A consumer brand of build-it-yourself robot kits needs a smart servo actuator: one driven axis with motor, reduction, angle sensing, drive and bus control in one case. Pupils and hobbyists use it indoors as the joint of a small arm or to drive a wheel, so it must turn without end and know its angle at power-up.

It must fit the brand's X-430 brackets. These set a case 28.5 × 46.5 × 34 mm deep, its axis 11.25 mm from one end. A driven face and, opposite, a free-turning face stand 2 mm proud. Each has four M2 threads and four 1.7 mm holes in turn on a 16 mm circle; their hubs, 8 and 7.9 mm across, stand 3.9 and 3 mm proud. Bracket screws need 2.1 mm holes, 4 mm deep, 11 and 23 mm above the back: 24 mm apart on each side, the first 4 mm from the axis, and 16 mm apart on the ends (upper pair only at the axis end). Two more, 22 mm apart, lie on the front, 8 mm from the axis.

Supply and half-duplex TTL bus arrive on two three-pin JST EH plugs, for chaining. A lead must also be able to leave through the middle of the free-turning face.

The contract maker moulds, casts, presses, machines, cuts gears and assembles electronics; its suppliers cover motors, bearings, springs, magnets, sintered parts and fasteners.

| Target | Value |
|---|---|
| Stall torque at 11.1 V | 1.4 N m |
| Steady torque | 0.28 N m (0.285 kg at 100 mm) |
| Free speed at 11.1 V | 57 rpm |
| Side load on driven face | 14 N |
| Motor input at stall | 14.4 W |
| Absolute angle | 4,096 steps a turn |
| Mass | 65 g at most |
| Radio noise | EN 55014-1 |
| Volume | 100,000 a year |
| Shop price | under USD 30 |

## Design

**What the motor leaves to the gears**

Three load cases matter: a stall at 1.4 N m, steady holding at 0.28 N m, and 14 N sideways on the driven face. The shop price points to an iron-cored brushed motor, not a coreless or brushless one. A stock size, 17 mm across and 18 mm long, stalls at 8 mN m and runs free at 15,800 rpm on 12 V. At 11.1 V that is 7.4 mN m and about 14,600 rpm, so 57 rpm asks for a reduction near 256.

Five spur meshes, 24/9 × 34/11 × 28/9 × 34/9 × 24/9, give 258.3. At an assumed 94% a mesh, 7.4 × 258.3 × 0.73 = 1.40 N m. That just reaches the target, before the drive bridge's 0.2 Ω takes about 2%.

**Beside the axis, not on it**

A planetary train in line with the motor is the obvious rival. Four stages of 4:1 give 256, but the 18 mm motor leaves 34 − 18 = 16 mm for four stages, output bearings, both end walls and both turning faces. The motor would also fill the axis where an angle sensor wants to sit.

So the motor stands parallel to the output, 25 mm away at the far end. Its face is screwed under a deck. The gears run above the deck, and the board lies below it, under the output shaft.

**Folding 43 mm of centres into 25**

The five centre distances are 13.2, 10.75, 7.4, 6.75 and 4.92 mm, 43 mm in all. In a straight line they would not fit the case, so the train zigzags and its wheels overlap at different heights in a room 10.3 mm high.

The output wheel has the tightest place. The axis is 11.25 mm from the end, and the wheel is 20.5 mm over its tips. The room cut for it leaves 0.8 mm of end wall. The wheel starts at 25.1 mm above the back, just over the ribs that carry the upper bracket holes, and gets the widest face, 5.75 mm.

**Teeth that must bear a stall**

At stall the last mesh carries 1,400 / 9.6 = 146 N along the pitch circle, or 161 N normal to a 25° tooth. Divided by face and module, 146 / (5.75 × 0.8) = 32 MPa; a form factor near 3 puts the root at about 100 MPa. Acetal, good for about 65, fails there. PBT with 30% glass bears about 135 and PPS with 40% glass about 190. Heat takes some of that: at 60 °C PBT bears about 95, against 0.8 × 101 = 81 MPa in the third gear, as the motor weakens too. At the 72 °C cut-off its strength isn't shown and must be worked out.

The output and third gears are PBT-GF30 and the second and fourth PPS-GF40, so unlike resins meet. In the last two meshes some tooth thickness is moved from the PPS to the PBT side. The first gear turns at about 5,500 rpm under little load and is acetal, against a brass pinion on the motor.

Brass gears would survive collisions better. As plain discs of the same size, the output and fourth wheels alone would weigh 21 g against 4 g in plastic. That breaks the 65 g limit, and cutting them all would strain the price.

**Bushes and pins**

The output shaft runs in two sintered bronze bushes, 8 mm bore in front and 6 mm behind, with their middles 11.2 mm apart. At stall the front one takes about 122 N from the teeth and 21 N from the side load: 143 / (8 × 3) = 6 MPa, at almost no speed. Ball bearings would add cost for no need. The front bush sinks into a hollow of the output wheel, which saves depth. Its flange takes pull and the rear bush's end face takes push, with 0.2 mm of float.

The other gears turn on hardened pins, pressed into the deck and borne by the front shell. The 2.5 mm pin sees the most. As a simple beam, 161 × 5.5 × 3.1 / 8.6 = 320 N mm, or about 210 MPa.

**Three shells, so that one carries the brackets**

Two half shells meeting at mid-depth would part the bracket holes at 11 mm from those at 23 mm, and the seam's screws would carry the loads between them. Here the seams lie at 6 and 29 mm. The middle shell holds all the side and end holes, the deck, the motor, the pins and the rear bush. Front and back are covers on 2.6 × 8 thread-forming screws, four each, with one small screw more in front.

**Torque into the bracket, and the free side**

The horn sits on a 20-pitch spline, 7.6 mm over a 6.9 mm root. Shear at its root at stall is 16 × 1,400 / (π × 6.9³) = 22 MPa. One gap is filled, so the horn fits in one position and its zero tick stays true. Brass M2 inserts give threads that can be reused.

On the back, a ring with the same holes turns on a fixed acetal sleeve. The sleeve is hollow, 6.3 mm inside, and lets one lead out through the hub.

**Angle, drive and leads**

A potentiometer has a dead band and a wiper that wears, which rules it out for endless turning. A magnet magnetised across its diameter sits in the shaft's inner end, 3 mm above the board, and a 12-bit angle chip below reads it. The chip reads the output itself, so play in the gears does not enter the reading.

The bridge limits current to 3.3 / (0.45 mA/A × 5.1 kΩ) = 1.4 A. Without a fuse, a short circuit on the board could start a fire, so a slow 2.5 A chip fuse feeds it. Loaded to three quarters, and with an assumed tenth lost to warmth, it carries 2.5 × 0.75 × 0.9 = 1.7 A; a 2 A fuse would carry only 1.35 A. Capacitors on both motor leads take brush noise to ground. At stall all 14.4 W becomes heat, so a thermistor beside the motor lets the firmware drop the torque at 72 °C. At a fifth of the torque, copper loss is about 14.4 / 25 = 0.6 W.

Both bus headers face the back. A lead leaves sideways through a notch, or runs under a snap-on cover to the hollow sleeve. The motor's leads end in a small keyed plug.

**Moulding thirteen pieces**

At 100,000 a year, moulds pay for the shells, cover, light guide, horn, ring, sleeve and five gears. Only the middle shell needs slides, four of them, for its side holes. Slots between those holes core out the thick ribs. The gear bores are drilled, and the two loaded intermediate gears are also reamed. The brass pinion is turned and hobbed.

**Assembly and service**

Into the middle shell go the rear bush, the board, and the motor with its pinion, which passes through the deck's 4 mm hole. The back shell closes that side. Turned over, it takes the pins, then the fourth, third, first, second and output gears, and the front shell. Horn, cover, ring, sleeve and label follow.

To reach the gears, take off the horn and five front screws. A motor change means removing the back shell and the gears as well, because the gears stand in the way of its screws.

**Check against the targets**

- Stall torque: 1.40 N m calculated with the full 11.1 V at the motor, about 2% less behind the bridge, so missed at 1.37 N m; to be tested.
- Steady torque: tooth stress is a fifth of that at stall; heating and wear to be tested.
- Speed: missed by about 1% on paper, 14,600 / 258.3 = 56.5 rpm before gear drag; to be tested. A new ratio would only trade speed for torque. Will the buyer allow a stronger motor, drawing over 14.4 W at stall, or take both misses? How much stronger it must be depends on the gear losses, which are still to be measured.
- Side load: 6 MPa in the front bush with a stall on top; the front shell's lips and screws, which pass it on, are to be tested.
- Motor input: 11.1 V × 1.3 A = 14.4 W, right at the limit; not shown with the winding's tolerance, which must be agreed with the supplier.
- Angle: met by the sensor, 4,096 steps without end.
- Mass: about 57 g estimated; to be weighed.
- Radio noise: to be tested.
- Bracket and plug interfaces: met as drawn, with a case of 28.5 × 46.5 × 34 mm, the turning faces' holes on a 16 mm circle, case holes 24, 16 and 22 mm apart, and two JST B3B-EH-A headers with a half-duplex TTL buffer. Towards the hub, three 1.6 mm wires take 4.8 of 5.2 mm.
- Volume: not shown; mould cavities, cycle times and assembly time must be worked out with the maker.
- Price: not costed; parts, moulds and labour must be priced. The brushed motor, plastic gears and bronze bushes serve it.

Some weak spots stay open. There is no clutch, so a hard collision can break teeth, and long heavy use will wear the last two meshes; the buyer must name the knocks and hours to bear, which decide on a slip clutch and wider teeth. The first gear's acetal has little in hand at stall, about 60 of 65 MPa when cold, so it needs a stronger resin or a wider face. With the motor held, the horn has an estimated 1.9° of lost motion, and it rocks about 0.45° each way in its bushes; will the buyer's arm allow that? The first mesh may run loud if its moulded centres stray, so their core pins must be set from first shots. The case is not sealed. There is no brake or stop input, so an emergency stop must cut the bus supply. The fuse guards this board only; the line passed on to the next actuator relies on the supply's own limit, which must not exceed the headers' 3 A. When the torque goes, a raised arm could drop on a hand: whenever the firmware takes the torque off, at 72 °C or after a lasting overload, the bridge shorts the motor's winding, so that the arm sinks instead of dropping; how fast it sinks under a load near stall must be tested. With the supply cut the bridge cannot do this, so a safe descent is missed there: the fall must be tested, and a relay must short the winding if it is fast.

The model below has no such relay, and it cannot be released until the fall with the supply cut is tested. The motor waits for the buyer's answer; until then the model still has the present one, which misses torque and speed.

design.py (build123d, millimetres) builds the pieces and their assembly, and ends with product, the parts list, where each made piece names the folder of its shop programs. Its other words: bodies: what moves as one, the first standing still; joins: how the copies of a body hold; joints: a tree, each at 0 in the pose drawn; couples: gears, screws, belts and cables; cables: drawn only; order: each copy with the way it comes from, and how far; show: about six seconds of the product at work; part_of: the larger machine; yearly: how many are made in a year; spec: the ratings, loads, sizes and flows of such a product; drives: what moves each axis; tools: tool points with their payload; tolerances: datums, sizes and fits that matter, by piece. Part 1 of 2:

FILE: design.py
from math import acos, atan, atan2, cos, degrees, dist, hypot, pi, radians, sin, tan
from typing import NamedTuple

from build123d import *


# Case frame: origin in the middle of the back face, y toward the horn end, z toward the horn face.
WIDTH, LENGTH, DEPTH = 28.5, 46.5, 34
BACK_SEAM, FRONT_SEAM = 6, 29
CORNER_CHAMFER, RIM_CHAMFER = 2, 0.35
DRAFT, CORE_DRAFT = 1, 0.5
WALL, THIN_WALL = 1.4, 1.2
LIP_WIDTH, LIP_HEIGHT, LIP_PLAY, LIP_GAP = 0.9, 1, 0.1, 8
LEAD_IN, FLOOR_R = 0.3, 0.35
OUTPUT_AT = (0, 12)

# Corner pockets and their screws
CORNER_PITCH = (22, 40)
CORNERS = [(sx * CORNER_PITCH[0] / 2, sy * CORNER_PITCH[1] / 2) for sy in (1, -1) for sx in (1, -1)]
POCKET_R, FRONT_POCKET, BACK_POCKET = 3.25, 2.2, 3
SPOT_D, SPOT_DEPTH = 5.4, 0.2
CORNER_BOSS_R = 2.7


class Screw(NamedTuple):
    d: float
    length: float
    head_d: float
    head_h: float
    pilot: float
    clearance: float


# Thread-forming screws for plastics, in pilots of 0.85 d for glass-filled grades
CASE_SCREW = Screw(2.6, 8, 4.8, 2.1, 2.2, 2.9)  # its thread ends short of the slots between the frame holes
HORN_SCREW = Screw(2.6, 10, 4.8, 1.1, 2.2, 2.8)
SMALL_SCREW = Screw(1.4, 8, 2.7, 1.1, 1.2, 1.6)
BOARD_SCREW = Screw(1.7, 5, 3.2, 1.4, 1.45, 1.9)
IDLER_SCREW = BOARD_SCREW._replace(length=6)
MOTOR_SCREW = Screw(1.6, 2.5, 3, 0.5, 1.6, 1.8)  # M1.6 with a thin head, in the motor's tapped holes
TIP_ROOM, CORNER_CORE_D, CORNER_CORE_DEPTH = 0.8, 1.4, 10  # beyond its pilot a corner boss is cored out
SMALL_SCREW_AT, SMALL_SPOT_D = (12, 12), 3.4

# Frame holes of the X-430 bracket pattern: 24 x 12 on the sides, 16 x 12 on the ends, 22 apart on the face
FRAME_D, FRAME_DEPTH = 2.1, 4
FRAME_Z, SIDE_HOLE_Y, END_HOLE_X = (11, 23), (-16, 8), (-8, 8)
FACE_HOLES = [(-11, 4), (11, 4)]
SLOT_WIDTH, SLOT_LENGTH, SHORT_SLOT = 0.9, 7.8, 3.5
SLOT_BAR = 0.92
SIDE_SLOT_DEPTH, END_SLOT_DEPTH = 3, 2
RIB_WIDTH, RIB_REACH, RIB_R, RIB_OVER = 4.6, 4.85, 1.5, 2.1  # ribs behind the frame holes

# Label and zero ticks
LABEL_SIZE, LABEL_R, LABEL_Y, LABEL_T = (13.6, 7.8), 1.1, -17.9, 0.2
TICK_WIDTH, TICK_DEPTH, TICK_LENGTH, TICK_PAIR = 0.35, 0.25, 0.7, 2

# Horn and idler: the X-430 horn face, M2 and 1.7 holes in turn on a circle of 16
DISC_D, DISC_T, DISC_PROUD, DISC_CHAMFER = 20.5, 3.5, 2, 0.2
HOLE_CIRCLE, PLAIN_HOLE_D, INSERT_D, INSERT_THREAD = 16, 1.7, 3, 2
HUB_D, HUB_PROUD, HUB_SPOT_D = 8, 3.9, 5.1
DIMPLE_CIRCLE, DIMPLE_D, DIMPLE_DEPTH, PIP_D = 10.8, 1.5, 0.3, 0.7
RECESS_D, RECESS_DEPTH = 21.3, 1.8
HORN_ANGLE = -55
HORN_TOP = DEPTH + DISC_PROUD
HORN_BASE = HORN_TOP - DISC_T
HORN_SEAT = DEPTH + HUB_PROUD - HORN_SCREW.head_h - 0.1
# The spline is a push fit. Its gap under the zero tick is filled, so that the horn goes on in one position only
SPLINE_TEETH, SPLINE_D, SPLINE_ROOT_D, SPLINE_LENGTH, SPLINE_PLAY = 20, 7.6, 6.9, 2.7, 0.04
SHAFT_TOP = HORN_BASE + SPLINE_LENGTH
IDLER_HUB_D, IDLER_HUB_PROUD = 7.9, 3
IDLER_BORE, CAP_FLANGE_D, CAP_FLANGE_T = 10.6, 11.5, 1
RECESS_MOUTH = 6.5
# The cap is a fixed sleeve round the lead, with a bell mouth for a bend of three wire diameters. The wires are pressed in through its slit
CAP_BORE, CAP_END, CAP_BELL_R, CAP_SLIT, CAP_SLIT_ANGLE, SPIGOT_FLAT = 6.3, 2.6, 1.6, 1.4, -35, 4.5
IDLER_SCREW_OFF, IDLER_SEAT = 1.45, 1  # off centre, on a floor across half of the cap
IDLER_SCREW_AT = (OUTPUT_AT[0], OUTPUT_AT[1] + IDLER_SCREW_OFF)
CAP_GATE_R, GATE_POCKET_D, GATE_POCKET_DEPTH = 3.8, 2.2, 0.7  # the cap's gate lies on its inner end, opposite the slit, over a pocket of the back shell

# Fits, on the diameter. The loaded gears are reamed and the two fast ones drilled; journals and idler run as moulded
JOURNAL_PLAY, REAMED_PLAY, DRILLED_PLAY, IDLER_PLAY = 0.11, 0.03, 0.05, 0.22
SLIP, BOSS_SLIP, GLUE_PLAY = 0.06, 0.03, 0.1
# Zones of position: the core pins of the gears' seats are set from first shots, and the first gear's drill jig centres it by its teeth
SEAT_POSITION, BORE_POSITION = 0.11, 0.04
PIN_SLIP = SEAT_POSITION  # in the front shell, so that all four pins go in at once
BUSH_PRESS, GUIDE_PRESS, PIN_PRESS, FLUTES, FLUTE_R = 0.08, 0.04, 0.015, 4, 1.2
END_PLAY = 0.1  # at each end of a gear
WALL_GAP, WHEEL_GAP = END_PLAY + 0.15, 2 * END_PLAY + 0.15  # a wheel's face to the case, and to the next wheel


class Mesh(NamedTuple):
    module: float
    pinion: int
    wheel: int
    shift: float  # the pinion's, in modules; the wheel has as much the other way
    stout: float  # likewise, tooth thickness given to the weaker resin
    addendum: float  # the pinion's; the wheel's is one module
    base: float  # height of the wheel's underside
    face: float
    backlash: float = 0.04
    closer: float = 0  # the centres stand so much nearer than the pitch circles ask, which takes up some of the backlash

    @property
    def centres(self):
        return self.module * (self.pinion + self.wheel) / 2 - self.closer

    @property
    def pinion_d(self):
        return self.module * (self.pinion + 2 * (self.addendum + self.shift))

    @property
    def top(self):
        return self.base + self.face


def toward(point, radius, angle):
    return point[0] + radius * cos(radians(angle)), point[1] + radius * sin(radians(angle))


def heading(a, b):
    return degrees(atan2(b[1] - a[1], b[0] - a[0]))


def apex(a, from_a, b, from_b):
    """The point at these distances from a and b, right of the line from a to b."""
    span = dist(a, b)
    return toward(a, from_a, heading(a, b) - degrees(acos((from_a**2 + span**2 - from_b**2) / (2 * from_a * span))))


DECK_BASE, DECK_TOP = 19.4, 20.8
HORN_FLOOR = DEPTH - RECESS_DEPTH - 1.1

# Greased spur train, 24/9 x 34/11 x 28/9 x 34/9 x 24/9 = 258.3, with 25 degree teeth and fully rounded roots
# Root stress at stall, with the notch and with the plays open, pinion / wheel from the motor on: 52 / 51, 60 / 63, 81 / 81, 101 / 126 and 99 / 97 MPa,
# against 65 for acetal, 135 for PBT-GF30 and 190 for PPS-GF40. At 60 C the motor gives 0.8 of that, and PBT-GF30 bears 95.
# Contact ratios are 1.27 to 1.40, and 1.1 at least with the plays open and the pins leaning in the front shell.
GEAR_TOP = HORN_FLOOR - WALL_GAP
MESH_4 = Mesh(0.5, 9, 34, 0.4, 0.1, 0.95, DECK_TOP + WALL_GAP, 3.7)
UPPER_BASE = MESH_4.top + WHEEL_GAP  # over the ribs of the frame holes
MESH_5 = Mesh(0.8, 9, 24, 0.2, -0.1, 0.9, UPPER_BASE, GEAR_TOP - UPPER_BASE)
MESH_3 = Mesh(0.4, 9, 28, 0.25, 0, 0.95, UPPER_BASE, 3.2, backlash=0.08)
MESH_2 = Mesh(0.3, 11, 34, 0.2, 0.15, 1, MESH_3.top + WHEEL_GAP, GEAR_TOP - MESH_3.top - WHEEL_GAP)
MESH_1 = Mesh(0.3, 9, 24, 0.2, 0.07, 1, UPPER_BASE, 1.5, backlash=0.07, closer=0.03)
PRESSURE_ANGLE, TIP_CLEARANCE = 25, 0.1
FLANK_DEPTH = 0.7  # modules under the pitch line, where the root's round begins
MOTOR_AT = (0, -13)
FOURTH_HEADING, THIRD_HEADING, SECOND_HEADING = 255, -22, 262  # degrees from x, each seen from the gear that it drives
FOURTH_AT = toward(OUTPUT_AT, MESH_5.centres, FOURTH_HEADING)
THIRD_AT = toward(FOURTH_AT, MESH_4.centres, THIRD_HEADING)
SECOND_AT = toward(THIRD_AT, MESH_3.centres, SECOND_HEADING)
FIRST_AT = apex(MOTOR_AT, MESH_1.centres, SECOND_AT, MESH_2.centres)
WHEEL_ROOM_D, SECOND_ROOM_D, WEB_RECESS = 20.9, 11.3, 0.8


class Pin(NamedTuple):
    at: tuple
    d: float
    length: float
    foot: float
    seat: float  # the face of its boss, which its gear runs on
    boss_d: float
    play: float

    @property
    def bore(self):
        return self.d + self.play

    @property
    def hub_base(self):
        return self.seat + END_PLAY


# Gear pins: the knurled end is pressed into the deck, and the front shell, which lifts off them, bears the plain end
FIRST_PIN = Pin(FIRST_AT, 1.5, 12, DECK_TOP, 24.7, 3.6, DRILLED_PLAY)
SECOND_PIN = FIRST_PIN._replace(at=SECOND_AT)
THIRD_PIN = Pin(THIRD_AT, 2, 16, 17, DECK_TOP, 4, REAMED_PLAY)
FOURTH_PIN = Pin(FOURTH_AT, 2.5, 15, 18, 22.5, 4.8, REAMED_PLAY)
PINS = (FIRST_PIN, SECOND_PIN, THIRD_PIN, FOURTH_PIN)
PIN_LEAD, HUB_TOP, HUB_WALL = 0.45, HORN_FLOOR - END_PLAY, 0.8

# Output bushes of sintered bronze, which keep their bores in a moulded seat, and the encoder magnet
FRONT_BORE, FRONT_BUSH_D, FRONT_FLANGE_D, FLANGE_T = 8, 10, 11.5, 0.6
REAR_BORE, REAR_BUSH_D, BUSH_LENGTH, BUSH_WALL = 6, 8, 3, 1.3
FRONT_BUSH_BASE, REAR_BUSH_BASE = DEPTH - RECESS_DEPTH - BUSH_LENGTH, 18
FRONT_BUSH_SEAT, REAR_BOSS_BASE = FRONT_BUSH_BASE + FLANGE_T, REAR_BUSH_BASE - 0.8
SHAFT_END = REAR_BUSH_BASE
MAGNET_D, MAGNET_T, SHAFT_CORE_D = 4, 2, 3.4

# Motor: centred by its bearing boss, clocked by one peg and screwed to the deck
MOTOR_D, MOTOR_LENGTH, MOTOR_PLAY, MOTOR_BOSS_D, MOTOR_BOSS_H, MOTOR_FACE_T = 17, 18, 0.2, 4, 1.4, 1.6
SHAFT_D, PINION_BORE, PINION_LENGTH, PINION_LEAD = 1.2, 1.15, 2, 0.1
PINION_BASE = MESH_1.base - (PINION_LENGTH - MESH_1.face) / 2
MOTOR_HOLE_R, MOTOR_HOLE_ANGLE, PEG_HOLE_D, PEG_D, PEG_HEIGHT = 5, 60, 1.4, 1.2, 1
MOTOR_HOLES = [toward((0, 0), MOTOR_HOLE_R, MOTOR_HOLE_ANGLE + turn) for turn in (0, 180)]
PEG_AT = toward((0, 0), MOTOR_HOLE_R, MOTOR_HOLE_ANGLE + 90)
MOTOR_SCREW_SEAT = DECK_TOP - MOTOR_SCREW.head_h - 0.05
OUTLET_R, OUTLET_ANGLE, OUTLET_SIZE, OUTLET_TOP, WIRE_D = 9.2, 6, (1.6, 2.4, 1.2), 3.2, 0.8  # where its two leads leave the brush cap
MOTOR_FLOOR = 0.9

# Board, headers and light guide
BOARD_Z, BOARD_T, BOARD_GAP = 14, 1, 0.3
BOARD_TOP = BOARD_Z + BOARD_T
BOARD_SCREWS, POST_D = [(0, 19), (4.8, 0.2)], 3.8
SOCKET_AT, SOCKET_SIZE, SOCKET_WALL, SOCKET_PITCH, PLUG_HEIGHT = (-0.7, -1), (4.5, 4.2, 1.4), 0.45, 1.2, 1.65  # Molex Pico-EZmate, two ways
HEADER_X, HEADER_SIZE, HEADER_OFFSET = 10.5, (3.8, 10, 6), -0.3  # JST B3B-EH-A
HEADER_PITCH, HEADER_PIN, HEADER_HOLE_D, PLUG_TOP = 2.5, 0.64, 0.95, 5.7
FUSE_AT, FUSE_SIZE = (6, 7), (3.2, 1.6, 0.7)  # chip size 1206
GUIDE_AT, GUIDE_D, GUIDE_TIP_D, GUIDE_END = (-11.8, 14.7), 1.8, 1.5, 12.8

# Cable notch and its cover
NOTCH_Y, NOTCH_WIDTH = -1.85, 11.2
WINDOW_WIDTH, WINDOW_TOP = 8.2, 2.2
COVER_WIDTH, COVER_PLAY = 23.6, 0.1  # short of the side faces, where the notch stays open
WELL_X, CATCH_Z, CATCH_LEAD, LEDGE = 6.5, 7.3, 0.5, 0.6
LEDGE_END = COVER_WIDTH / 2 - THIN_WALL - 2 * COVER_PLAY  # the cover rests on the ledges out to its end frames
TONGUE_R = MOTOR_D / 2 + 0.2 + THIN_WALL
CABLE_WAY, CABLE_WAY_END = 5.2, 0.4  # for one lead of three wires of 1.6, to the idler's middle
HOOK_WIDTH, HOOK_T, HOOK_BARB, HOOK_RAMP, HOOK_NOSE = 3.5, 1.2, 0.6, 0.25, 1.7
HOOK_CATCH = CATCH_Z + HOOK_RAMP
LEG_X, LEG_WIDTH, LEG_GAP = 10.8, 3.4, 0.15
LEG_Y = [NOTCH_Y + side * (NOTCH_WIDTH + THIN_WALL) / 2 for side in (-1, 1)]

ROOM_WIDTH, ROOM_LENGTH = WIDTH - 2 * WALL, LENGTH - 2 * WALL
LIP_X = ROOM_WIDTH / 2 - LIP_PLAY - LIP_WIDTH / 2
LIP_END = CORNER_PITCH[1] / 2 - CORNER_BOSS_R - LIP_PLAY
COVER_ROOM_WIDTH = 2 * LIP_X - LIP_WIDTH
CAP_GATE_AT, GATE_POCKET_AT = (toward(centre, CAP_GATE_R, CAP_SLIT_ANGLE + 180) for centre in ((0, 0), OUTPUT_AT))
FROM_BASE = (Align.CENTER, Align.CENTER, Align.MIN)


# ---------------------------------------------------------------- shared sketches and features
def level(z):
    return Plane.XY.offset(z)


def round_sketch(z, d, *points):
    with BuildSketch(level(z)) as sketch:
        with Locations(*(points or [(0, 0)])):
            Circle(d / 2)
    return sketch.sketch


def drafted(sketch, height, angle=DRAFT, end_r=0.0):
    """A level sketch extruded along z, with walls that lean in by this angle (out, if it is negative) and a rounded far end."""
    bodies = []
    for face in sketch.faces():
        with BuildPart(mode=Mode.PRIVATE) as body:
            extrude(face, abs(height), dir=(0, 0, height))
            walls = body.faces().filter_by(lambda f: abs(f.normal_at().Z) < 0.5)
            draft(walls, Plane(face.center(), z_dir=(0, 0, height)), angle)
            if end_r:
                fillet(body.faces().sort_by(Axis.Z)[-1 if height > 0 else 0].edges(), end_r)
        bodies.append(body.part)
    return bodies


def half_section(*points):
    """A profile of (radius, z) points, to be revolved about z."""
    with BuildSketch(Plane.XZ) as sketch:
        Polygon(*points, align=None)
    return sketch.sketch


def seat_cutter(d, depth, lead=LEAD_IN, angle=0.0):
    """A flat-bottomed hole with a lead-in, from z = 0 along z by depth, which may be negative."""
    step, lean = lead if depth > 0 else -lead, (abs(depth) - lead) / 2 * tan(radians(angle))
    with BuildPart() as cutter:
        revolve(half_section((0, 0), (d / 2 + lean + lead, 0), (d / 2 + lean, step), (d / 2 - lean, depth), (0, depth)), Axis.Z)
    return cutter.part


def flute_outline(z, seat_d):
    """The flutes between the crush ribs of a pressed piece."""
    with BuildSketch(level(z)) as sketch:
        with PolarLocations(seat_d / 2 - SLIP + FLUTE_R, FLUTES, start_angle=180 / FLUTES):
            Circle(FLUTE_R)
    return sketch.sketch


def case_outline(plane):
    with BuildSketch(plane) as sketch:
        Rectangle(WIDTH, LENGTH)
        chamfer(sketch.vertices(), CORNER_CHAMFER)
    return sketch.sketch


def corner_blocks(plane, radius, corners=CORNERS):
    """Blocks that reach from outside the case to this radius round the corner screws."""
    with BuildSketch(plane) as sketch:
        with Locations(*[(x + radius * x / abs(x), y + radius * y / abs(y)) for x, y in corners]):
            RectangleRounded(4 * radius, 4 * radius, radius)
    return sketch.sketch


def room_outline(z, width, corner_r):
    with BuildSketch(level(z)) as sketch:
        Rectangle(width, ROOM_LENGTH)
        add(corner_blocks(Plane.XY, corner_r), mode=Mode.SUBTRACT)
    return sketch.sketch


def rib_outline(z, side_y=(), end_y=()):
    """Ribs behind the frame holes; those next to a corner run on into it."""
    reach_x, reach_y = WIDTH / 2, LENGTH / 2
    with BuildSketch(level(z)) as sketch:
        for y in side_y:
            more = RIB_REACH if y < 0 else 0
            with Locations((reach_x, y - more / 2), (-reach_x, y - more / 2)):
                RectangleRounded(2 * RIB_REACH, RIB_WIDTH + more, RIB_R)
        for end in end_y:
            with Locations(*[(x + RIB_REACH / 2 * x / abs(x), end * reach_y) for x in END_HOLE_X]):
                RectangleRounded(RIB_WIDTH + RIB_REACH, 2 * RIB_REACH, RIB_R)
    return sketch.sketch


def cover_blank(seam, height, pocket):
    """Front or back shell as one solid: broken rim, corner pockets with screw seats, and the recess for horn or idler."""
    with BuildPart() as corners:
        add(drafted(case_outline(seam), (height - pocket) * seam.z_dir.Z))
        chamfer(corners.faces().sort_by(Axis(seam.origin, seam.z_dir))[-1].edges(), RIM_CHAMFER)
    with BuildPart() as blank:
        add(drafted(case_outline(seam), height * seam.z_dir.Z))
        chamfer(blank.faces().sort_by(Axis(seam.origin, seam.z_dir))[-1].edges(), RIM_CHAMFER)
        with BuildSketch(seam):
            with Locations(*CORNERS[:2]):
                Rectangle(2 * POCKET_R, 2 * POCKET_R)
            add(corner_blocks(Plane.XY, POCKET_R))
            with Locations(OUTPUT_AT):
                Circle(RECESS_D / 2, mode=Mode.SUBTRACT)
        extrude(amount=height, mode=Mode.SUBTRACT)
        add(corners.part)
        with Locations(seam.offset(height)):
            with Locations(OUTPUT_AT):
                Hole(RECESS_D / 2, RECESS_DEPTH)
        with Locations(seam.offset(height - pocket)):
            with Locations(*CORNERS):
                Hole(SPOT_D / 2, SPOT_DEPTH)
                Hole(CASE_SCREW.clearance / 2, height)
    return blank.part


def lip_outline(z, *runs):
    """Locating lips along the long walls: (side, from y, to y)."""
    with BuildSketch(level(z)) as sketch:
        for side, start, end in runs:
            with Locations((side * LIP_X, (start + end) / 2)):
                Rectangle(LIP_WIDTH, end - start)
    return sketch.sketch


def notch_outline(z, grow=0.0, width=WIDTH + 2):
    """The cable notch across the back, round the tongue over the motor."""
    with BuildSketch(level(z)) as sketch:
        with Locations((0, NOTCH_Y)):
            Rectangle(width, NOTCH_WIDTH + 2 * grow)
        with Locations(MOTOR_AT):
            Circle(TONGUE_R - grow, mode=Mode.SUBTRACT)
    return sketch.sketch


def cable_way_outline(z, axis_y, grow=0.0):
    """The way for a three-wire lead from the notch to the idler's middle."""
    with BuildSketch(level(z)) as sketch:
        with Locations((0, axis_y - CABLE_WAY_END + grow)):
            Rectangle(CABLE_WAY + 2 * grow, RECESS_D / 2 - CABLE_WAY_END + grow, align=(Align.CENTER, Align.MAX))
    return sketch.sketch


def spigot_outline(z, centre, play=0.0):
    """The end of the idler cap's barrel, with its flat."""
    with BuildSketch(level(z)) as sketch:
        with Locations(centre):
            Circle((IDLER_BORE - IDLER_PLAY + play) / 2)
        with Locations((centre[0], centre[1] + SPIGOT_FLAT + play / 2)):
            Rectangle(IDLER_BORE, IDLER_BORE, align=(Align.CENTER, Align.MIN), mode=Mode.SUBTRACT)
    return sketch.sketch


def spline_outline(z, play=0.0):
    """The gap on y is left out: the teeth beside it run together into the master tooth."""
    step = 360 / SPLINE_TEETH
    gap = [(SPLINE_D, -0.34), (SPLINE_ROOT_D, -0.14), (SPLINE_ROOT_D, 0.14), (SPLINE_D, 0.34)]
    corners = [toward((0, 0), (d + play) / 2, 90 + (k + part) * step) for k in range(SPLINE_TEETH) for d, part in gap if k or d == SPLINE_D]
    with BuildSketch(level(z)) as sketch:
        Polygon(*corners, align=None)
    return sketch.sketch


def gear_outline(z, module, count, shift, stout, addendum, mate_addendum, backlash):
    """Involute teeth, each flank two arcs, with one round from flank to flank; the first tooth points along x."""
    alpha, pitch, step = radians(PRESSURE_ANGLE), module * count / 2, 360 / count
    base, tip = pitch * cos(alpha), pitch + module * (addendum + shift)
    thickness = module * (pi / 2 + 2 * shift * tan(alpha) + stout) - backlash / 2
    half_at_base = thickness / (2 * pitch) + tan(alpha) - alpha
    foot_roll, tip_roll = (tan(acos(base / radius)) for radius in (max(base, pitch - module * (FLANK_DEPTH - shift)), tip))
    to_gap = foot_roll + pi / count - half_at_base
    root = min(base * (1 / cos(to_gap) - tan(to_gap) + foot_roll), pitch - module * (mate_addendum - shift) - TIP_CLEARANCE)

    def flank(middle, side):
        rolls = [foot_roll + (tip_roll - foot_roll) * share for share in (0, 0.3, 0.55, 0.8, 1)]
        return [toward((0, 0), base * hypot(1, roll), middle + side * degrees(half_at_base - roll + atan(roll))) for roll in rolls]

    edges = []
    for middle in (k * step for k in range(count)):
        points = [*flank(middle, -1), toward((0, 0), tip, middle), *reversed(flank(middle, 1)), toward((0, 0), root, middle + step / 2), flank(middle + step, -1)[0]]
        edges += [Edge.make_three_point_arc(*[(x, y, z) for x, y in points[k:k + 3]]) for k in range(0, len(points) - 1, 2)]
    return Face(Wire(edges))


def pinion_outline(z, mesh):
    return gear_outline(z, mesh.module, mesh.pinion, mesh.shift, mesh.stout, mesh.addendum, 1, mesh.backlash)


def wheel_outline(mesh):
    return gear_outline(mesh.base, mesh.module, mesh.wheel, -mesh.shift, -mesh.stout, 1, mesh.addendum, mesh.backlash)


def web_outline(z, mesh, hub_d):
    """The ring between a wheel's hub and its rim."""
    with BuildSketch(level(z)) as sketch:
        Circle(mesh.module * (mesh.wheel / 2 - mesh.shift - 3.5))
        Circle(hub_d / 2, mode=Mode.SUBTRACT)
    return sketch.sketch


# ---------------------------------------------------------------- case
def make_front_shell():
    with BuildPart() as shell:
        add(cover_blank(level(FRONT_SEAM), DEPTH - FRONT_SEAM, FRONT_POCKET))
        # Room over the gears, with the horn's floor and all bosses left standing
        with BuildPart(mode=Mode.SUBTRACT):
            add(drafted(room_outline(FRONT_SEAM, COVER_ROOM_WIDTH, POCKET_R + THIN_WALL), DEPTH - WALL - FRONT_SEAM, DRAFT, FLOOR_R))
            extrude(round_sketch(HORN_FLOOR, RECESS_D + 2 * THIN_WALL, OUTPUT_AT), DEPTH, mode=Mode.SUBTRACT)
            with BuildSketch(level(FRONT_SEAM), mode=Mode.PRIVATE) as bosses:
                with Locations(*[(x + x / abs(x), y) for x, y in FACE_HOLES]):
                    SlotCenterToCenter(2, FRAME_D + 2)
                with Locations(SMALL_SCREW_AT):
                    Rectangle(SMALL_SPOT_D + 2 * WALL, 2 * (SMALL_SCREW_AT[1] - FACE_HOLES[1][1]))
            add(drafted(bosses.sketch, DEPTH - FRONT_SEAM, -DRAFT), mode=Mode.SUBTRACT)
        for d, point in ((WHEEL_ROOM_D, OUTPUT_AT), (SECOND_ROOM_D, SECOND_AT)):
            extrude(round_sketch(FRONT_SEAM, d, point), HORN_FLOOR - FRONT_SEAM, mode=Mode.SUBTRACT)
        extrude(round_sketch(FRONT_BUSH_SEAT, FRONT_BUSH_D + 2 * BUSH_WALL, OUTPUT_AT), HORN_FLOOR - FRONT_BUSH_SEAT)
        with Locations((*OUTPUT_AT, FRONT_BUSH_SEAT)):
            add(seat_cutter(FRONT_BUSH_D - BUSH_PRESS, DEPTH - FRONT_BUSH_SEAT), mode=Mode.SUBTRACT)
        for pin in PINS:
            add(drafted(round_sketch(HORN_FLOOR, pin.boss_d, pin.at), DEPTH - WALL - HORN_FLOOR, -DRAFT))
        extrude(round_sketch(DEPTH - RECESS_DEPTH, RECESS_D, OUTPUT_AT), RECESS_DEPTH, mode=Mode.SUBTRACT)
        for pin in PINS:
            with Locations((*pin.at, HORN_FLOOR)):
                add(seat_cutter(pin.d + PIN_SLIP, pin.foot + pin.length + 0.15 - HORN_FLOOR, PIN_LEAD), mode=Mode.SUBTRACT)
        # Lips that locate it in the middle shell, with a gap at the third gear
        runs = [(-1, -LIP_END, LIP_END), (1, -LIP_END, THIRD_AT[1] - LIP_GAP / 2), (1, THIRD_AT[1] + LIP_GAP / 2, SIDE_HOLE_Y[1])]
        extrude(lip_outline(FRONT_SEAM, *runs), -LIP_HEIGHT)
        # Frame holes, the small screw's seat, the label's recess and the zero tick
        extrude(round_sketch(DEPTH, FRAME_D, *FACE_HOLES), -FRAME_DEPTH, mode=Mode.SUBTRACT)
        with Locations((*SMALL_SCREW_AT, DEPTH)):
            CounterBoreHole(SMALL_SCREW.clearance / 2, SMALL_SPOT_D / 2, RECESS_DEPTH, DEPTH - FRONT_SEAM)
        with BuildSketch(level(DEPTH)):
            with Locations((0, LABEL_Y)):
                RectangleRounded(LABEL_SIZE[0] + 0.3, LABEL_SIZE[1] + 0.3, LABEL_R + 0.15)
        extrude(amount=-LABEL_T, mode=Mode.SUBTRACT)
        with Locations((0, LENGTH / 2, DEPTH)):
            Box(TICK_WIDTH, 2 * TICK_LENGTH, 2 * TICK_DEPTH, mode=Mode.SUBTRACT)
            Box(TICK_WIDTH, 2 * TICK_DEPTH, 2 * FRONT_POCKET, mode=Mode.SUBTRACT)
    return shell.part


def frame_station(plane, heights, slot_length, slot_depth):
    """Frame holes on one line, and the two slots that core out their rib; the plane's y is the case's z."""
    slot_top = (sum(FRAME_Z) + SLOT_LENGTH) / 2
    with BuildPart() as cutter:
        with BuildSketch(plane):
            with Locations(*[(0, z) for z in heights]):
                Circle(FRAME_D / 2)
        extrude(amount=-FRAME_DEPTH)
        with BuildSketch(plane):
            with Locations((0, slot_top - slot_length / 2)):
                with GridLocations(SLOT_WIDTH + SLOT_BAR, 0, 2, 1):
                    Rectangle(SLOT_WIDTH, slot_length)
        extrude(amount=-slot_depth)
    return cutter.part


def make_middle_shell():
    rib_base, rib_top = FRAME_Z[0] - RIB_OVER, FRAME_Z[1] + RIB_OVER
    short_rib_base = (sum(FRAME_Z) + SLOT_LENGTH) / 2 - SHORT_SLOT - 1
    with BuildPart() as shell:
        extrude(case_outline(level(BACK_SEAM)), FRONT_SEAM - BACK_SEAM)  # slides form all four sides
        # Gear room
        with BuildPart(mode=Mode.SUBTRACT):
            add(drafted(room_outline(FRONT_SEAM, ROOM_WIDTH, CORNER_BOSS_R), DECK_TOP - FRONT_SEAM, CORE_DRAFT, FLOOR_R))
            add(drafted(rib_outline(DECK_TOP, SIDE_HOLE_Y, (1, -1)), rib_top - DECK_TOP), mode=Mode.SUBTRACT)
            with BuildSketch(level(DECK_TOP), mode=Mode.PRIVATE) as boss:
                with Locations((WIDTH / 2, SMALL_SCREW_AT[1])):
                    RectangleRounded(WIDTH - WHEEL_ROOM_D + 0.4, RIB_WIDTH + 1, RIB_R)
            add(drafted(boss.sketch, FRONT_SEAM - DECK_TOP, CORE_DRAFT), mode=Mode.SUBTRACT)
        chamfer(shell.faces().sort_by(Axis.Z)[-1].inner_wires()[0].edges(), LEAD_IN)
        add(drafted(round_sketch(FRONT_SEAM, WHEEL_ROOM_D, OUTPUT_AT), MESH_5.base - WHEEL_GAP - FRONT_SEAM, CORE_DRAFT), mode=Mode.SUBTRACT)
        # Room for motor and board, with cradle, posts, ledges and deck ribs left standing
        with BuildPart(mode=Mode.SUBTRACT):
            add(drafted(room_outline(BACK_SEAM, ROOM_WIDTH, CORNER_BOSS_R), DECK_BASE - BACK_SEAM, CORE_DRAFT, FLOOR_R))
            add(drafted(rib_outline(DECK_BASE, SIDE_HOLE_Y, (-1,)), rib_base - DECK_BASE, CORE_DRAFT), mode=Mode.SUBTRACT)
            add(drafted(rib_outline(DECK_BASE, end_y=(1,)), short_rib_base - DECK_BASE, CORE_DRAFT), mode=Mode.SUBTRACT)
            with BuildSketch(level(DECK_BASE), mode=Mode.PRIVATE) as rests:
                with Locations(MOTOR_AT):
                    Circle(TONGUE_R)
                    Rectangle(WIDTH, LENGTH / 2, align=(Align.CENTER, Align.MAX))
                with Locations((0, LEG_Y[0])):
                    Rectangle(WIDTH, THIN_WALL)
                with Locations(*[(side * WIDTH / 2, LEG_Y[1]) for side in (1, -1)]):
                    Rectangle(2 * RIB_REACH - 2 * RIB_R, RIB_WIDTH - 1)
                with Locations(*BOARD_SCREWS):
                    Circle(POST_D / 2)
                with Locations(THIRD_AT):
                    Circle(THIRD_PIN.boss_d / 2)
                    Rectangle(THIRD_PIN.boss_d, THIRD_AT[1] - LEG_Y[0], align=(Align.CENTER, Align.MAX))
                with Locations((BOARD_SCREWS[0][0], LENGTH / 2)):
                    Rectangle(THIN_WALL, 2 * RIB_REACH)
            add(drafted(rests.sketch, BOARD_TOP - DECK_BASE, CORE_DRAFT), mode=Mode.SUBTRACT)
            with BuildSketch(level(REAR_BOSS_BASE)):
                with Locations(FOURTH_AT):
                    Circle(FOURTH_PIN.boss_d / 2)
                with Locations(OUTPUT_AT):
                    Circle(REAR_BUSH_D / 2 + BUSH_WALL)
                    Rectangle(POST_D - 1, BOARD_SCREWS[0][1] - OUTPUT_AT[1], align=(Align.CENTER, Align.MIN))
            extrude(amount=DECK_BASE, mode=Mode.SUBTRACT)
            with BuildSketch(level(FOURTH_PIN.foot)):
                with Locations(FOURTH_AT):
                    Rectangle(WIDTH * 2, THIN_WALL)
                    Rectangle(2 * MESH_5.centres, THIN_WALL, rotation=FOURTH_HEADING)
                with Locations(OUTPUT_AT):
                    Rectangle(WIDTH, THIN_WALL)
            extrude(amount=DECK_BASE, mode=Mode.SUBTRACT)
        chamfer(shell.faces().sort_by(Axis.Z)[0].inner_wires()[0].edges(), LEAD_IN)
        # Motor seat: bore, hole for its bearing boss, the peg, and sunk seats for its screws
        add(drafted(round_sketch(DECK_BASE, MOTOR_D + MOTOR_PLAY, MOTOR_AT), BACK_SEAM - DECK_BASE, -CORE_DRAFT), mode=Mode.SUBTRACT)
        with Locations((*MOTOR_AT, BOARD_TOP)):
            Cone(MOTOR_D / 2 + 0.45, MOTOR_D / 2, 0.6, 180, align=(Align.CENTER, Align.MIN, Align.MIN), mode=Mode.SUBTRACT)
        with Locations((*MOTOR_AT, DECK_BASE)):
            add(seat_cutter(MOTOR_BOSS_D + BOSS_SLIP, DECK_TOP - DECK_BASE), mode=Mode.SUBTRACT)
            with Locations(PEG_AT):
                Cone(PEG_D / 2 - 0.1, PEG_D / 2, PEG_HEIGHT, align=(Align.CENTER, Align.CENTER, Align.MAX))
        with Locations((*MOTOR_AT, DECK_TOP)):
            with Locations(*MOTOR_HOLES):
                CounterBoreHole(MOTOR_SCREW.clearance / 2, MOTOR_SCREW.head_d / 2 + 0.15, DECK_TOP - MOTOR_SCREW_SEAT, DECK_TOP - DECK_BASE)
        # Seats of the gear pins, and of the rear bush with the lip that it is pressed down to
        for pin in PINS:
            if pin.seat > DECK_TOP:
                add(drafted(round_sketch(pin.seat, pin.boss_d, pin.at), DECK_TOP - pin.seat, -DRAFT))
            with Locations((*pin.at, pin.seat)):
                add(seat_cutter(pin.d - PIN_PRESS, pin.foot - pin.seat), mode=Mode.SUBTRACT)
        with Locations((*OUTPUT_AT, DECK_TOP)):
            add(seat_cutter(REAR_BUSH_D - BUSH_PRESS, REAR_BUSH_BASE - DECK_TOP), mode=Mode.SUBTRACT)
            Hole(REAR_BORE / 2 + LEAD_IN, DECK_TOP - REAR_BOSS_BASE)
        # Pilots of the screws
        for screw, points, mouth, tip in (
            (CASE_SCREW, CORNERS, FRONT_SEAM, DEPTH - FRONT_POCKET - SPOT_DEPTH - CASE_SCREW.length - TIP_ROOM),
            (CASE_SCREW, CORNERS, BACK_SEAM, BACK_POCKET + SPOT_DEPTH + CASE_SCREW.length + TIP_ROOM),
            (SMALL_SCREW, [SMALL_SCREW_AT], FRONT_SEAM, DEPTH - RECESS_DEPTH - SMALL_SCREW.length - TIP_ROOM),
            (BOARD_SCREW, BOARD_SCREWS, BOARD_TOP, BOARD_Z + BOARD_SCREW.length + TIP_ROOM),
        ):
            with Locations(*[(*point, mouth) for point in points]):
                add(seat_cutter(screw.pilot, tip - mouth, 0.2, CORE_DRAFT), mode=Mode.SUBTRACT)
        for seam, depth in ((FRONT_SEAM, -CORNER_CORE_DEPTH), (BACK_SEAM, CORNER_CORE_DEPTH)):
            add(drafted(round_sketch(seam, CORNER_CORE_D, *CORNERS), depth, CORE_DRAFT), mode=Mode.SUBTRACT)
        # Frame holes and slots in the sides, the horn end and the far end
        for side in (1, -1):
            for y in SIDE_HOLE_Y:
                add(frame_station(Plane((side * WIDTH / 2, y, 0), (0, side, 0), (side, 0, 0)), FRAME_Z, SLOT_LENGTH, SIDE_SLOT_DEPTH), mode=Mode.SUBTRACT)
        for x in END_HOLE_X:
            add(frame_station(Plane((x, LENGTH / 2, 0), (-1, 0, 0), (0, 1, 0)), FRAME_Z[1:], SHORT_SLOT, END_SLOT_DEPTH), mode=Mode.SUBTRACT)
            add(frame_station(Plane((x, -LENGTH / 2, 0), (1, 0, 0), (0, -1, 0)), FRAME_Z, SLOT_LENGTH, END_SLOT_DEPTH), mode=Mode.SUBTRACT)
    return shell.part


def make_back_shell():
    notch_floor = BACK_SEAM - THIN_WALL
    with BuildPart() as shell:
        add(cover_blank(Plane((0, 0, BACK_SEAM), (-1, 0, 0), (0, 0, -1)), BACK_SEAM, BACK_POCKET))
        # Room behind motor and board
        with BuildPart(mode=Mode.SUBTRACT):
            add(drafted(room_outline(BACK_SEAM, COVER_ROOM_WIDTH, POCKET_R + THIN_WALL), -notch_floor, DRAFT, FLOOR_R))
            extrude(round_sketch(0, RECESS_D + 2 * THIN_WALL, OUTPUT_AT), RECESS_DEPTH + THIN_WALL, mode=Mode.SUBTRACT)
            extrude(round_sketch(0, IDLER_BORE + 2 * THIN_WALL, OUTPUT_AT), CAP_END + THIN_WALL, mode=Mode.SUBTRACT)
            with BuildSketch(level(BACK_SEAM), mode=Mode.PRIVATE) as walls:
                add(notch_outline(0, THIN_WALL))
                add(cable_way_outline(0, OUTPUT_AT[1], THIN_WALL))
                with Locations(GUIDE_AT):
                    Rectangle(GUIDE_D + 2, GUIDE_D + 2)
            add(drafted(walls.sketch, -BACK_SEAM, -DRAFT), mode=Mode.SUBTRACT)
        add(drafted(round_sketch(MOTOR_FLOOR, MOTOR_D + 0.4, MOTOR_AT), BACK_SEAM - MOTOR_FLOOR, -DRAFT), mode=Mode.SUBTRACT)
        with Locations((0, LENGTH / 2, 0)):  # the recess runs out through the end wall
            Box(RECESS_MOUTH, 2 * WALL, RECESS_DEPTH, align=FROM_BASE, mode=Mode.SUBTRACT)
        # The idler cap's flatted socket, its screw boss and the pocket for its gate's scar
        pilot_end = IDLER_SEAT + IDLER_SCREW.length + TIP_ROOM
        extrude(spigot_outline(RECESS_DEPTH, OUTPUT_AT, 2 * SLIP), CAP_END - RECESS_DEPTH, mode=Mode.SUBTRACT)
        add(drafted(round_sketch(CAP_END, 2 * IDLER_SCREW.d + 0.6, IDLER_SCREW_AT), pilot_end + 1 - CAP_END))
        with Locations((*IDLER_SCREW_AT, CAP_END)):
            add(seat_cutter(IDLER_SCREW.pilot, pilot_end - CAP_END, 0.2, CORE_DRAFT), mode=Mode.SUBTRACT)
        extrude(round_sketch(CAP_END, GATE_POCKET_D + 2, GATE_POCKET_AT), GATE_POCKET_DEPTH + THIN_WALL)
        extrude(round_sketch(CAP_END, GATE_POCKET_D, GATE_POCKET_AT), GATE_POCKET_DEPTH, mode=Mode.SUBTRACT)
        # Cable notch; under its cover two ledges, a floor and the two wells of the plugs
        extrude(notch_outline(THIN_WALL), -THIN_WALL, mode=Mode.SUBTRACT)
        with BuildSketch(level(THIN_WALL), mode=Mode.PRIVATE) as channel:
            add(notch_outline(0, -LEDGE))
            add(cable_way_outline(0, OUTPUT_AT[1]))
        add(drafted(channel.sketch, notch_floor - THIN_WALL), mode=Mode.SUBTRACT)
        with BuildSketch(level(THIN_WALL), mode=Mode.PRIVATE) as wells:
            add(notch_outline(0))
            Rectangle(2 * LEDGE_END, LENGTH, mode=Mode.SUBTRACT)
            add(notch_outline(0, -LEDGE))
            Rectangle(2 * WELL_X, LENGTH, mode=Mode.SUBTRACT)
        add(drafted(wells.sketch, notch_floor, CORE_DRAFT), mode=Mode.SUBTRACT)
        # Catches for the cover's hooks with their lead-ins, lips, and legs that back the board when a plug is pulled
        with BuildSketch(level(BACK_SEAM)):
            with Locations(*[(side * (WELL_X - THIN_WALL / 2), NOTCH_Y) for side in (1, -1)]):
                Rectangle(THIN_WALL, HOOK_WIDTH + 1)
        extrude(amount=CATCH_Z - BACK_SEAM)
        with BuildSketch(Plane.XZ.offset(-NOTCH_Y)):
            with Locations((WELL_X, notch_floor), (-WELL_X, notch_floor)):
                RegularPolygon(CATCH_LEAD, 4)
        extrude(amount=HOOK_WIDTH / 2 + CATCH_LEAD, both=True, mode=Mode.SUBTRACT)
        runs = [(1, -LIP_END, LEG_Y[0]), (-1, -LIP_END, LEG_Y[0]), (1, LEG_Y[1], LIP_END), (-1, LEG_Y[1], GUIDE_AT[1] - GUIDE_D)]
        extrude(lip_outline(BACK_SEAM, *runs), LIP_HEIGHT)
        with BuildSketch(level(BACK_SEAM), mode=Mode.PRIVATE) as legs:
            with Locations(*[(side * LEG_X, y) for side in (1, -1) for y in LEG_Y]):
                Rectangle(LEG_WIDTH, THIN_WALL)
        add(drafted(legs.sketch, BOARD_Z - LEG_GAP - BACK_SEAM, CORE_DRAFT))
        # The light guide's seat
        extrude(round_sketch(0, GUIDE_TIP_D + 2 * SLIP, GUIDE_AT), BACK_SEAM, mode=Mode.SUBTRACT)
        with Locations((*GUIDE_AT, BACK_SEAM)):
            add(seat_cutter(GUIDE_D, BACK_POCKET - BACK_SEAM, 0.15), mode=Mode.SUBTRACT)
    return shell.part


def hook_windows(z):
    """Openings through which the mould forms the barbs."""
    with BuildSketch(level(z)) as sketch:
        with Locations(*[(side * (WELL_X + COVER_PLAY - THIN_WALL / 2), NOTCH_Y) for side in (1, -1)]):
            Rectangle(THIN_WALL, HOOK_WIDTH)
    return sketch.sketch


def make_cable_cover():
    inner, catch = WELL_X + COVER_PLAY, HOOK_CATCH
    with BuildPart() as cover:
        with BuildSketch():
            add(notch_outline(0, -COVER_PLAY, COVER_WIDTH))
            with Locations(OUTPUT_AT):
                Circle(RECESS_D / 2 + COVER_PLAY, mode=Mode.SUBTRACT)
        extrude(amount=THIN_WALL)
        # End frames: the lead leaves through the window, and the posts keep the plug seated
        with BuildSketch(level(THIN_WALL), mode=Mode.PRIVATE) as frames:
            with Locations(*[(side * (COVER_WIDTH - THIN_WALL) / 2, NOTCH_Y) for side in (1, -1)]):
                Rectangle(THIN_WALL, NOTCH_WIDTH - 2 * COVER_PLAY)
        add(drafted(frames.sketch, PLUG_TOP - THIN_WALL))
        with BuildSketch(Plane.YZ):
            with Locations((NOTCH_Y, WINDOW_TOP)):
                RectangleRounded(WINDOW_WIDTH, 2 * PLUG_TOP, 0.8, align=(Align.CENTER, Align.MIN))
        extrude(amount=WIDTH, both=True, mode=Mode.SUBTRACT)
        # A rib that holds a lead down, clear of the turning idler
        with BuildSketch(level(THIN_WALL), mode=Mode.PRIVATE) as rib:
            with Locations(OUTPUT_AT):
                Circle(RECESS_D / 2 + COVER_PLAY + THIN_WALL)
                Circle(RECESS_D / 2 + COVER_PLAY, mode=Mode.SUBTRACT)
            add(notch_outline(0, -LEDGE - 2 * COVER_PLAY, 2 * (WELL_X - THIN_WALL)), mode=Mode.INTERSECT)
        extrude(rib.sketch, CAP_END - THIN_WALL)
        # Snap hooks, ramped both ways so that the cover pulls off by its end frames; the lead-in runs across the tip
        with BuildSketch(Plane.XZ.offset(-NOTCH_Y)):
            Polygon((inner, THIN_WALL), (inner + HOOK_T, THIN_WALL), (inner + HOOK_T - 0.35, catch + HOOK_NOSE), (inner + 0.4, catch + HOOK_NOSE),
                    (inner - HOOK_BARB, catch + 0.2), (inner - HOOK_BARB, catch), (inner, catch - HOOK_RAMP), align=None)
            mirror(about=Plane.YZ)
        extrude(amount=HOOK_WIDTH / 2, both=True)
        extrude(hook_windows(0), THIN_WALL, mode=Mode.SUBTRACT)
    return cover.part


def make_label():
    with BuildPart() as label:
        with BuildSketch():
            RectangleRounded(*LABEL_SIZE, LABEL_R)
        extrude(amount=LABEL_T)
    return label.part


def make_light_guide():
    tip, body, end = GUIDE_TIP_D / 2, (GUIDE_D + GUIDE_PRESS) / 2, GUIDE_D / 2 - 0.1
    with BuildPart() as guide:
        revolve(half_section((0, 0), (tip - 0.1, 0), (tip, 0.1), (tip, BACK_POCKET), (body, BACK_POCKET), (body, BACK_SEAM), (end, GUIDE_END), (0, GUIDE_END)), Axis.Z)
        extrude(flute_outline(BACK_POCKET, GUIDE_D), GUIDE_END, mode=Mode.SUBTRACT)
    return guide.part


# ---------------------------------------------------------------- horn and idler
def bolt_disc(base):
    """The disc of horn and idler with its eight holes; an insert lies on y."""
    with BuildPart() as disc:
        extrude(round_sketch(base, DISC_D), DISC_T)
        chamfer(disc.edges().filter_by(GeomType.CIRCLE), DISC_CHAMFER)
        with BuildSketch(level(base)):
            with PolarLocations(HOLE_CIRCLE / 2, 4):
                Circle(INSERT_D / 2)
            with PolarLocations(HOLE_CIRCLE / 2, 4, start_angle=45):
                Circle(PLAIN_HOLE_D / 2)
        extrude(amount=DISC_T, mode=Mode.SUBTRACT)
    return disc.part


def make_horn():
    with BuildPart() as horn:
        add(bolt_disc(HORN_BASE))
        extrude(round_sketch(HORN_TOP, HUB_D), HUB_PROUD - DISC_PROUD)
        fillet(horn.edges().sort_by(Axis.Z)[-1], 0.35)
        with Locations((0, 0, DEPTH + HUB_PROUD)):
            CounterBoreHole(HORN_SCREW.clearance / 2, HUB_SPOT_D / 2, DEPTH + HUB_PROUD - HORN_SEAT)
        # Spline socket with its lead-in; the screw clamps its roof on the shaft's end
        extrude(spline_outline(HORN_BASE, SPLINE_PLAY), SPLINE_LENGTH, mode=Mode.SUBTRACT)
        with Locations((0, 0, HORN_BASE)):
            Cone(SPLINE_D / 2 + 0.1, SPLINE_ROOT_D / 2 - 0.05, 0.4, align=FROM_BASE, mode=Mode.SUBTRACT)
        # Three dimples, the zero tick and the pair of ticks at half a turn
        with BuildSketch(level(HORN_TOP)):
            with PolarLocations(DIMPLE_CIRCLE / 2, 3, start_angle=90):
                Circle(DIMPLE_D / 2)
                Circle(PIP_D / 2, mode=Mode.SUBTRACT)
        extrude(amount=-DIMPLE_DEPTH, mode=Mode.SUBTRACT)
        with Locations((0, DISC_D / 2, HORN_TOP), (TICK_PAIR / 2, -DISC_D / 2, HORN_TOP), (-TICK_PAIR / 2, -DISC_D / 2, HORN_TOP)):
            Box(TICK_WIDTH, TICK_LENGTH + 0.2, 2 * TICK_DEPTH, mode=Mode.SUBTRACT)
    return horn.part


def make_idler_ring():
    with BuildPart() as ring:
        add(bolt_disc(-DISC_PROUD))
        extrude(round_sketch(-DISC_PROUD, CAP_FLANGE_D + 0.3), CAP_FLANGE_T + END_PLAY, mode=Mode.SUBTRACT)
        with Locations((0, 0, CAP_FLANGE_T + END_PLAY - DISC_PROUD)):
            add(seat_cutter(IDLER_BORE, DISC_T, 0.1), mode=Mode.SUBTRACT)
    return ring.part


def make_idler_cap():
    bore, hub, flange, barrel = CAP_BORE / 2, IDLER_HUB_D / 2, CAP_FLANGE_D / 2, (IDLER_BORE - IDLER_PLAY) / 2
    top, shoulder = -IDLER_HUB_PROUD, CAP_FLANGE_T - DISC_PROUD
    with BuildPart() as cap:
        revolve(half_section((bore, top), (hub - 0.2, top), (hub, top + 0.2), (hub, -DISC_PROUD), (flange, -DISC_PROUD), (flange, shoulder),
                             (barrel, shoulder), (barrel, CAP_END - LEAD_IN), (barrel - LEAD_IN, CAP_END), (bore, CAP_END)), Axis.Z)
        fillet(cap.edges().group_by(Axis.Z)[-1].sort_by(SortBy.LENGTH)[0], CAP_BELL_R)
        fillet(cap.edges().group_by(Axis.Z)[0].sort_by(SortBy.LENGTH)[0], LEAD_IN)
        # The screw's floor, the flat that clocks it, and the slit
        with BuildSketch(level(IDLER_SEAT)):
            Circle(barrel - LEAD_IN - 0.1)
            with Locations((0, -CABLE_WAY_END)):
                Rectangle(IDLER_BORE, IDLER_BORE, align=(Align.CENTER, Align.MAX), mode=Mode.SUBTRACT)
        extrude(amount=CAP_END - IDLER_SEAT)
        extrude(round_sketch(IDLER_SEAT, IDLER_SCREW.clearance, (0, IDLER_SCREW_OFF)), CAP_END, mode=Mode.SUBTRACT)
        with Locations((0, SPIGOT_FLAT, RECESS_DEPTH - END_PLAY)):
            Box(IDLER_BORE, IDLER_BORE, CAP_END, align=(Align.CENTER, Align.MIN, Align.MIN), mode=Mode.SUBTRACT)
        with BuildSketch(level(top)):
            with PolarLocations(barrel, 1, CAP_SLIT_ANGLE):
                Rectangle(2 * (barrel - bore + LEAD_IN), CAP_SLIT)
        extrude(amount=CAP_END - top, mode=Mode.SUBTRACT)
    return cap.part


# ---------------------------------------------------------------- gear train
def gear_bore(pin):
    with BuildPart() as bore:
        with Locations((0, 0, pin.hub_base)):
            add(seat_cutter(pin.bore, HORN_FLOOR - pin.seat, 0.15))
    return bore.part


def make_motor_pinion():
    with BuildPart() as pinion:
        extrude(pinion_outline(0, MESH_1), PINION_LENGTH)
        add(seat_cutter(PINION_BORE, PINION_LENGTH, PINION_LEAD), mode=Mode.SUBTRACT)
    return pinion.part

def make_first_gear():
    pin = FIRST_PIN
    with BuildPart() as gear:
        extrude(wheel_outline(MESH_1), MESH_1.face)
        extrude(round_sketch(pin.hub_base, pin.boss_d), MESH_1.base - pin.hub_base)
        add(drafted(round_sketch(MESH_3.top, MESH_2.pinion_d + 0.1), MESH_1.top - MESH_3.top, -DRAFT))
        extrude(pinion_outline(MESH_3.top, MESH_2), MESH_2.top - MESH_3.top)
        extrude(round_sketch(MESH_2.top, pin.d + 1), HUB_TOP - MESH_2.top)
        add(gear_bore(pin), mode=Mode.SUBTRACT)
    return gear.part


def make_second_gear():
    pin, pinion_base = SECOND_PIN, MESH_3.base - 0.15
    with BuildPart() as gear:
        extrude(wheel_outline(MESH_2), MESH_2.face)
        extrude(pinion_outline(pinion_base, MESH_3), MESH_2.base - pinion_base)
        extrude(round_sketch(pin.hub_base, pin.d + 1.2), pinion_base - pin.hub_base)
        add(drafted(web_outline(MESH_2.top, MESH_2, pin.boss_d + 0.6), -WEB_RECESS, DRAFT, FLOOR_R), mode=Mode.SUBTRACT)
        extrude(round_sketch(MESH_2.top, pin.boss_d), HUB_TOP - MESH_2.top)
        add(gear_bore(pin), mode=Mode.SUBTRACT)
    return gear.part


def make_third_gear():
    pin, hub_d = THIRD_PIN, THIRD_PIN.bore + 2 * HUB_WALL
    with BuildPart() as gear:
        extrude(wheel_outline(MESH_3), MESH_3.face)
        extrude(pinion_outline(MESH_4.base, MESH_4), MESH_3.base - MESH_4.base)
        extrude(round_sketch(pin.hub_base, hub_d - 0.2), MESH_4.base - pin.hub_base)
        add(drafted(web_outline(MESH_3.top, MESH_3, hub_d + 0.6), -WEB_RECESS, DRAFT, FLOOR_R), mode=Mode.SUBTRACT)
        add(drafted(round_sketch(HUB_TOP, hub_d), MESH_3.top - HUB_TOP, -CORE_DRAFT))
        add(gear_bore(pin), mode=Mode.SUBTRACT)
    return gear.part


def make_fourth_gear():
    pin, hollow_d = FOURTH_PIN, FOURTH_PIN.boss_d + 0.7
    with BuildPart() as gear:
        extrude(wheel_outline(MESH_4), MESH_4.face)
        extrude(pinion_outline(MESH_4.top, MESH_5), MESH_5.top - MESH_4.top)
        extrude(round_sketch(MESH_5.top, pin.boss_d), HUB_TOP - MESH_5.top)
        for z, depth in ((MESH_4.base, WEB_RECESS), (MESH_4.top, -WEB_RECESS)):
            add(drafted(web_outline(z, MESH_4, MESH_5.pinion_d + 0.6), depth, DRAFT, FLOOR_R), mode=Mode.SUBTRACT)
        add(drafted(round_sketch(MESH_4.base, hollow_d), pin.hub_base - MESH_4.base), mode=Mode.SUBTRACT)  # over the pin's boss
        add(gear_bore(pin), mode=Mode.SUBTRACT)
    return gear.part


def make_output_gear():
    rear, front, waist, collar = (REAR_BORE - JOURNAL_PLAY) / 2, (FRONT_BORE - JOURNAL_PLAY) / 2, REAR_BUSH_D / 2 - 0.2, FRONT_FLANGE_D / 2 - 0.5
    push, pull = REAR_BUSH_BASE + BUSH_LENGTH + END_PLAY, FRONT_BUSH_BASE - END_PLAY  # its two thrust faces
    run_out, screw_end = HORN_BASE - 0.45, HORN_SEAT - HORN_SCREW.length
    with BuildPart() as gear:
        extrude(wheel_outline(MESH_5), MESH_5.face)
        add(drafted(web_outline(MESH_5.top, MESH_5, FRONT_BORE - 1), pull - 0.3 - MESH_5.top, DRAFT, FLOOR_R), mode=Mode.SUBTRACT)
        add(drafted(web_outline(MESH_5.base, MESH_5, 2 * waist + 1), WEB_RECESS, DRAFT, FLOOR_R), mode=Mode.SUBTRACT)
        # Journals; the spline's gaps run out on a cone, with no square shoulder
        revolve(half_section((0, SHAFT_END), (rear - 0.2, SHAFT_END), (rear, SHAFT_END + LEAD_IN), (rear, push), (waist, push), (waist + 0.1, MESH_5.base),
                             (waist + 0.1, pull - 1), (collar, pull - 1), (collar, pull), (front + 0.15, pull), (front, pull + 0.15), (front, run_out),
                             (front - 0.6, run_out + 0.6), (0, run_out + 0.6)), Axis.Z)
        extrude(spline_outline(run_out), SHAFT_TOP - run_out)
        # One hollow from end to end: magnet pocket, core and the horn screw's pilot
        extrude(round_sketch(SHAFT_END, MAGNET_D + GLUE_PLAY), MAGNET_T, mode=Mode.SUBTRACT)
        add(drafted(round_sketch(SHAFT_END, SHAFT_CORE_D), screw_end - SHAFT_END), mode=Mode.SUBTRACT)
        with Locations((0, 0, SHAFT_TOP)):
            add(seat_cutter(HORN_SCREW.pilot, screw_end - SHAFT_TOP), mode=Mode.SUBTRACT)
    return gear.part


def make_front_bush():
    """Its flange takes the shaft's pull."""
    bore, body, flange = FRONT_BORE / 2, FRONT_BUSH_D / 2, FRONT_FLANGE_D / 2
    with BuildPart() as bush:
        revolve(half_section((bore + 0.2, 0), (flange, 0), (flange, FLANGE_T), (body, FLANGE_T), (body, BUSH_LENGTH - 0.2),
                             (body - 0.2, BUSH_LENGTH), (bore, BUSH_LENGTH), (bore, 0.2)), Axis.Z)
    return bush.part


def make_rear_bush():
    """Its end face takes the shaft's push."""
    with BuildPart() as bush:
        extrude(round_sketch(0, REAR_BUSH_D), BUSH_LENGTH)
        Hole(REAR_BORE / 2)
        chamfer(bush.edges().filter_by(GeomType.CIRCLE), 0.15)
    return bush.part


# ---------------------------------------------------------------- electrics
def board_outline():
    """The board clears bosses and ribs; two ears reach past the headers to the far ribs, and spread the bridge's heat."""
    ear_end, top = SIDE_HOLE_Y[0] + RIB_WIDTH / 2 + BOARD_GAP, ROOM_LENGTH / 2 - BOARD_GAP
    with BuildSketch() as sketch:
        with Locations((0, (top + ear_end) / 2)):
            Rectangle(ROOM_WIDTH - 2 * BOARD_GAP, top - ear_end)
        add(corner_blocks(Plane.XY, CORNER_BOSS_R + BOARD_GAP, CORNERS[:2]), mode=Mode.SUBTRACT)
        with Locations(*[(side * WIDTH / 2, SIDE_HOLE_Y[1]) for side in (1, -1)]):
            RectangleRounded(2 * (RIB_REACH + BOARD_GAP), RIB_WIDTH + 2 * BOARD_GAP, RIB_R, mode=Mode.SUBTRACT)
        with Locations(MOTOR_AT):
            Circle(MOTOR_D / 2 + BOARD_GAP, mode=Mode.SUBTRACT)
    return sketch.sketch


def make_board():
    with BuildPart() as board:
        extrude(board_outline(), BOARD_T)
        pins = [(side * HEADER_X, NOTCH_Y + k * HEADER_PITCH) for side in (1, -1) for k in (-1, 0, 1)]
        for d, points in ((BOARD_SCREW.clearance, BOARD_SCREWS), (HEADER_HOLE_D, pins)):
            extrude(round_sketch(0, d, *points), BOARD_T, mode=Mode.SUBTRACT)
    return board.part


def make_bus_header():
    """JST B3B-EH-A, on the board's underside at z = 0; the open side of its shroud keys the plug."""
    across, along, high = HEADER_SIZE
    with BuildPart() as header:
        with Locations((HEADER_OFFSET, 0, -high)):
            Box(across, along, high, align=FROM_BASE)
            Box(across - 1, along - 1, high - 1.5, align=FROM_BASE, mode=Mode.SUBTRACT)
            with Locations((-1, 0, 0)):
                Box(across - 1, along - 3, high - 1.5, align=FROM_BASE, mode=Mode.SUBTRACT)
        with Locations((0, 0, 0.6 - high)):
            with GridLocations(0, HEADER_PITCH, 1, 3):
                Box(HEADER_PIN, HEADER_PIN, high + 2.6, align=FROM_BASE)
    return header.part


def plug_outline(z, grow=0.0):
    """The motor plug from above; a cut corner keys it."""
    with BuildSketch(level(z)) as sketch:
        Rectangle(*(size - 2 * SOCKET_WALL + grow for size in SOCKET_SIZE[:2]))
        chamfer(sketch.vertices().group_by(Axis.X)[0].sort_by(Axis.Y)[0], 0.6)
    return sketch.sketch


def make_motor_socket():
    """On the board's underside at z = 0; the plug is pressed straight up into it, and its leads leave along x."""
    with BuildPart() as socket:
        Box(*SOCKET_SIZE, align=(Align.CENTER, Align.CENTER, Align.MAX))
        extrude(plug_outline(-SOCKET_WALL), -SOCKET_SIZE[2], mode=Mode.SUBTRACT)
        with Locations((SOCKET_SIZE[0] / 2, 0, -SOCKET_SIZE[2])):
            Box(3 * SOCKET_WALL, SOCKET_PITCH + WIRE_D + 0.1, 2 * WIRE_D, mode=Mode.SUBTRACT)
    return socket.part


def make_motor_plug():
    with BuildPart() as plug:
        extrude(plug_outline(-SOCKET_WALL, 0.02), SOCKET_WALL - PLUG_HEIGHT)
    return plug.part


def make_fuse():
    """On the board's underside at z = 0."""
    with BuildPart() as fuse:
        Box(*FUSE_SIZE, align=(Align.CENTER, Align.CENTER, Align.MAX))
    return fuse.part
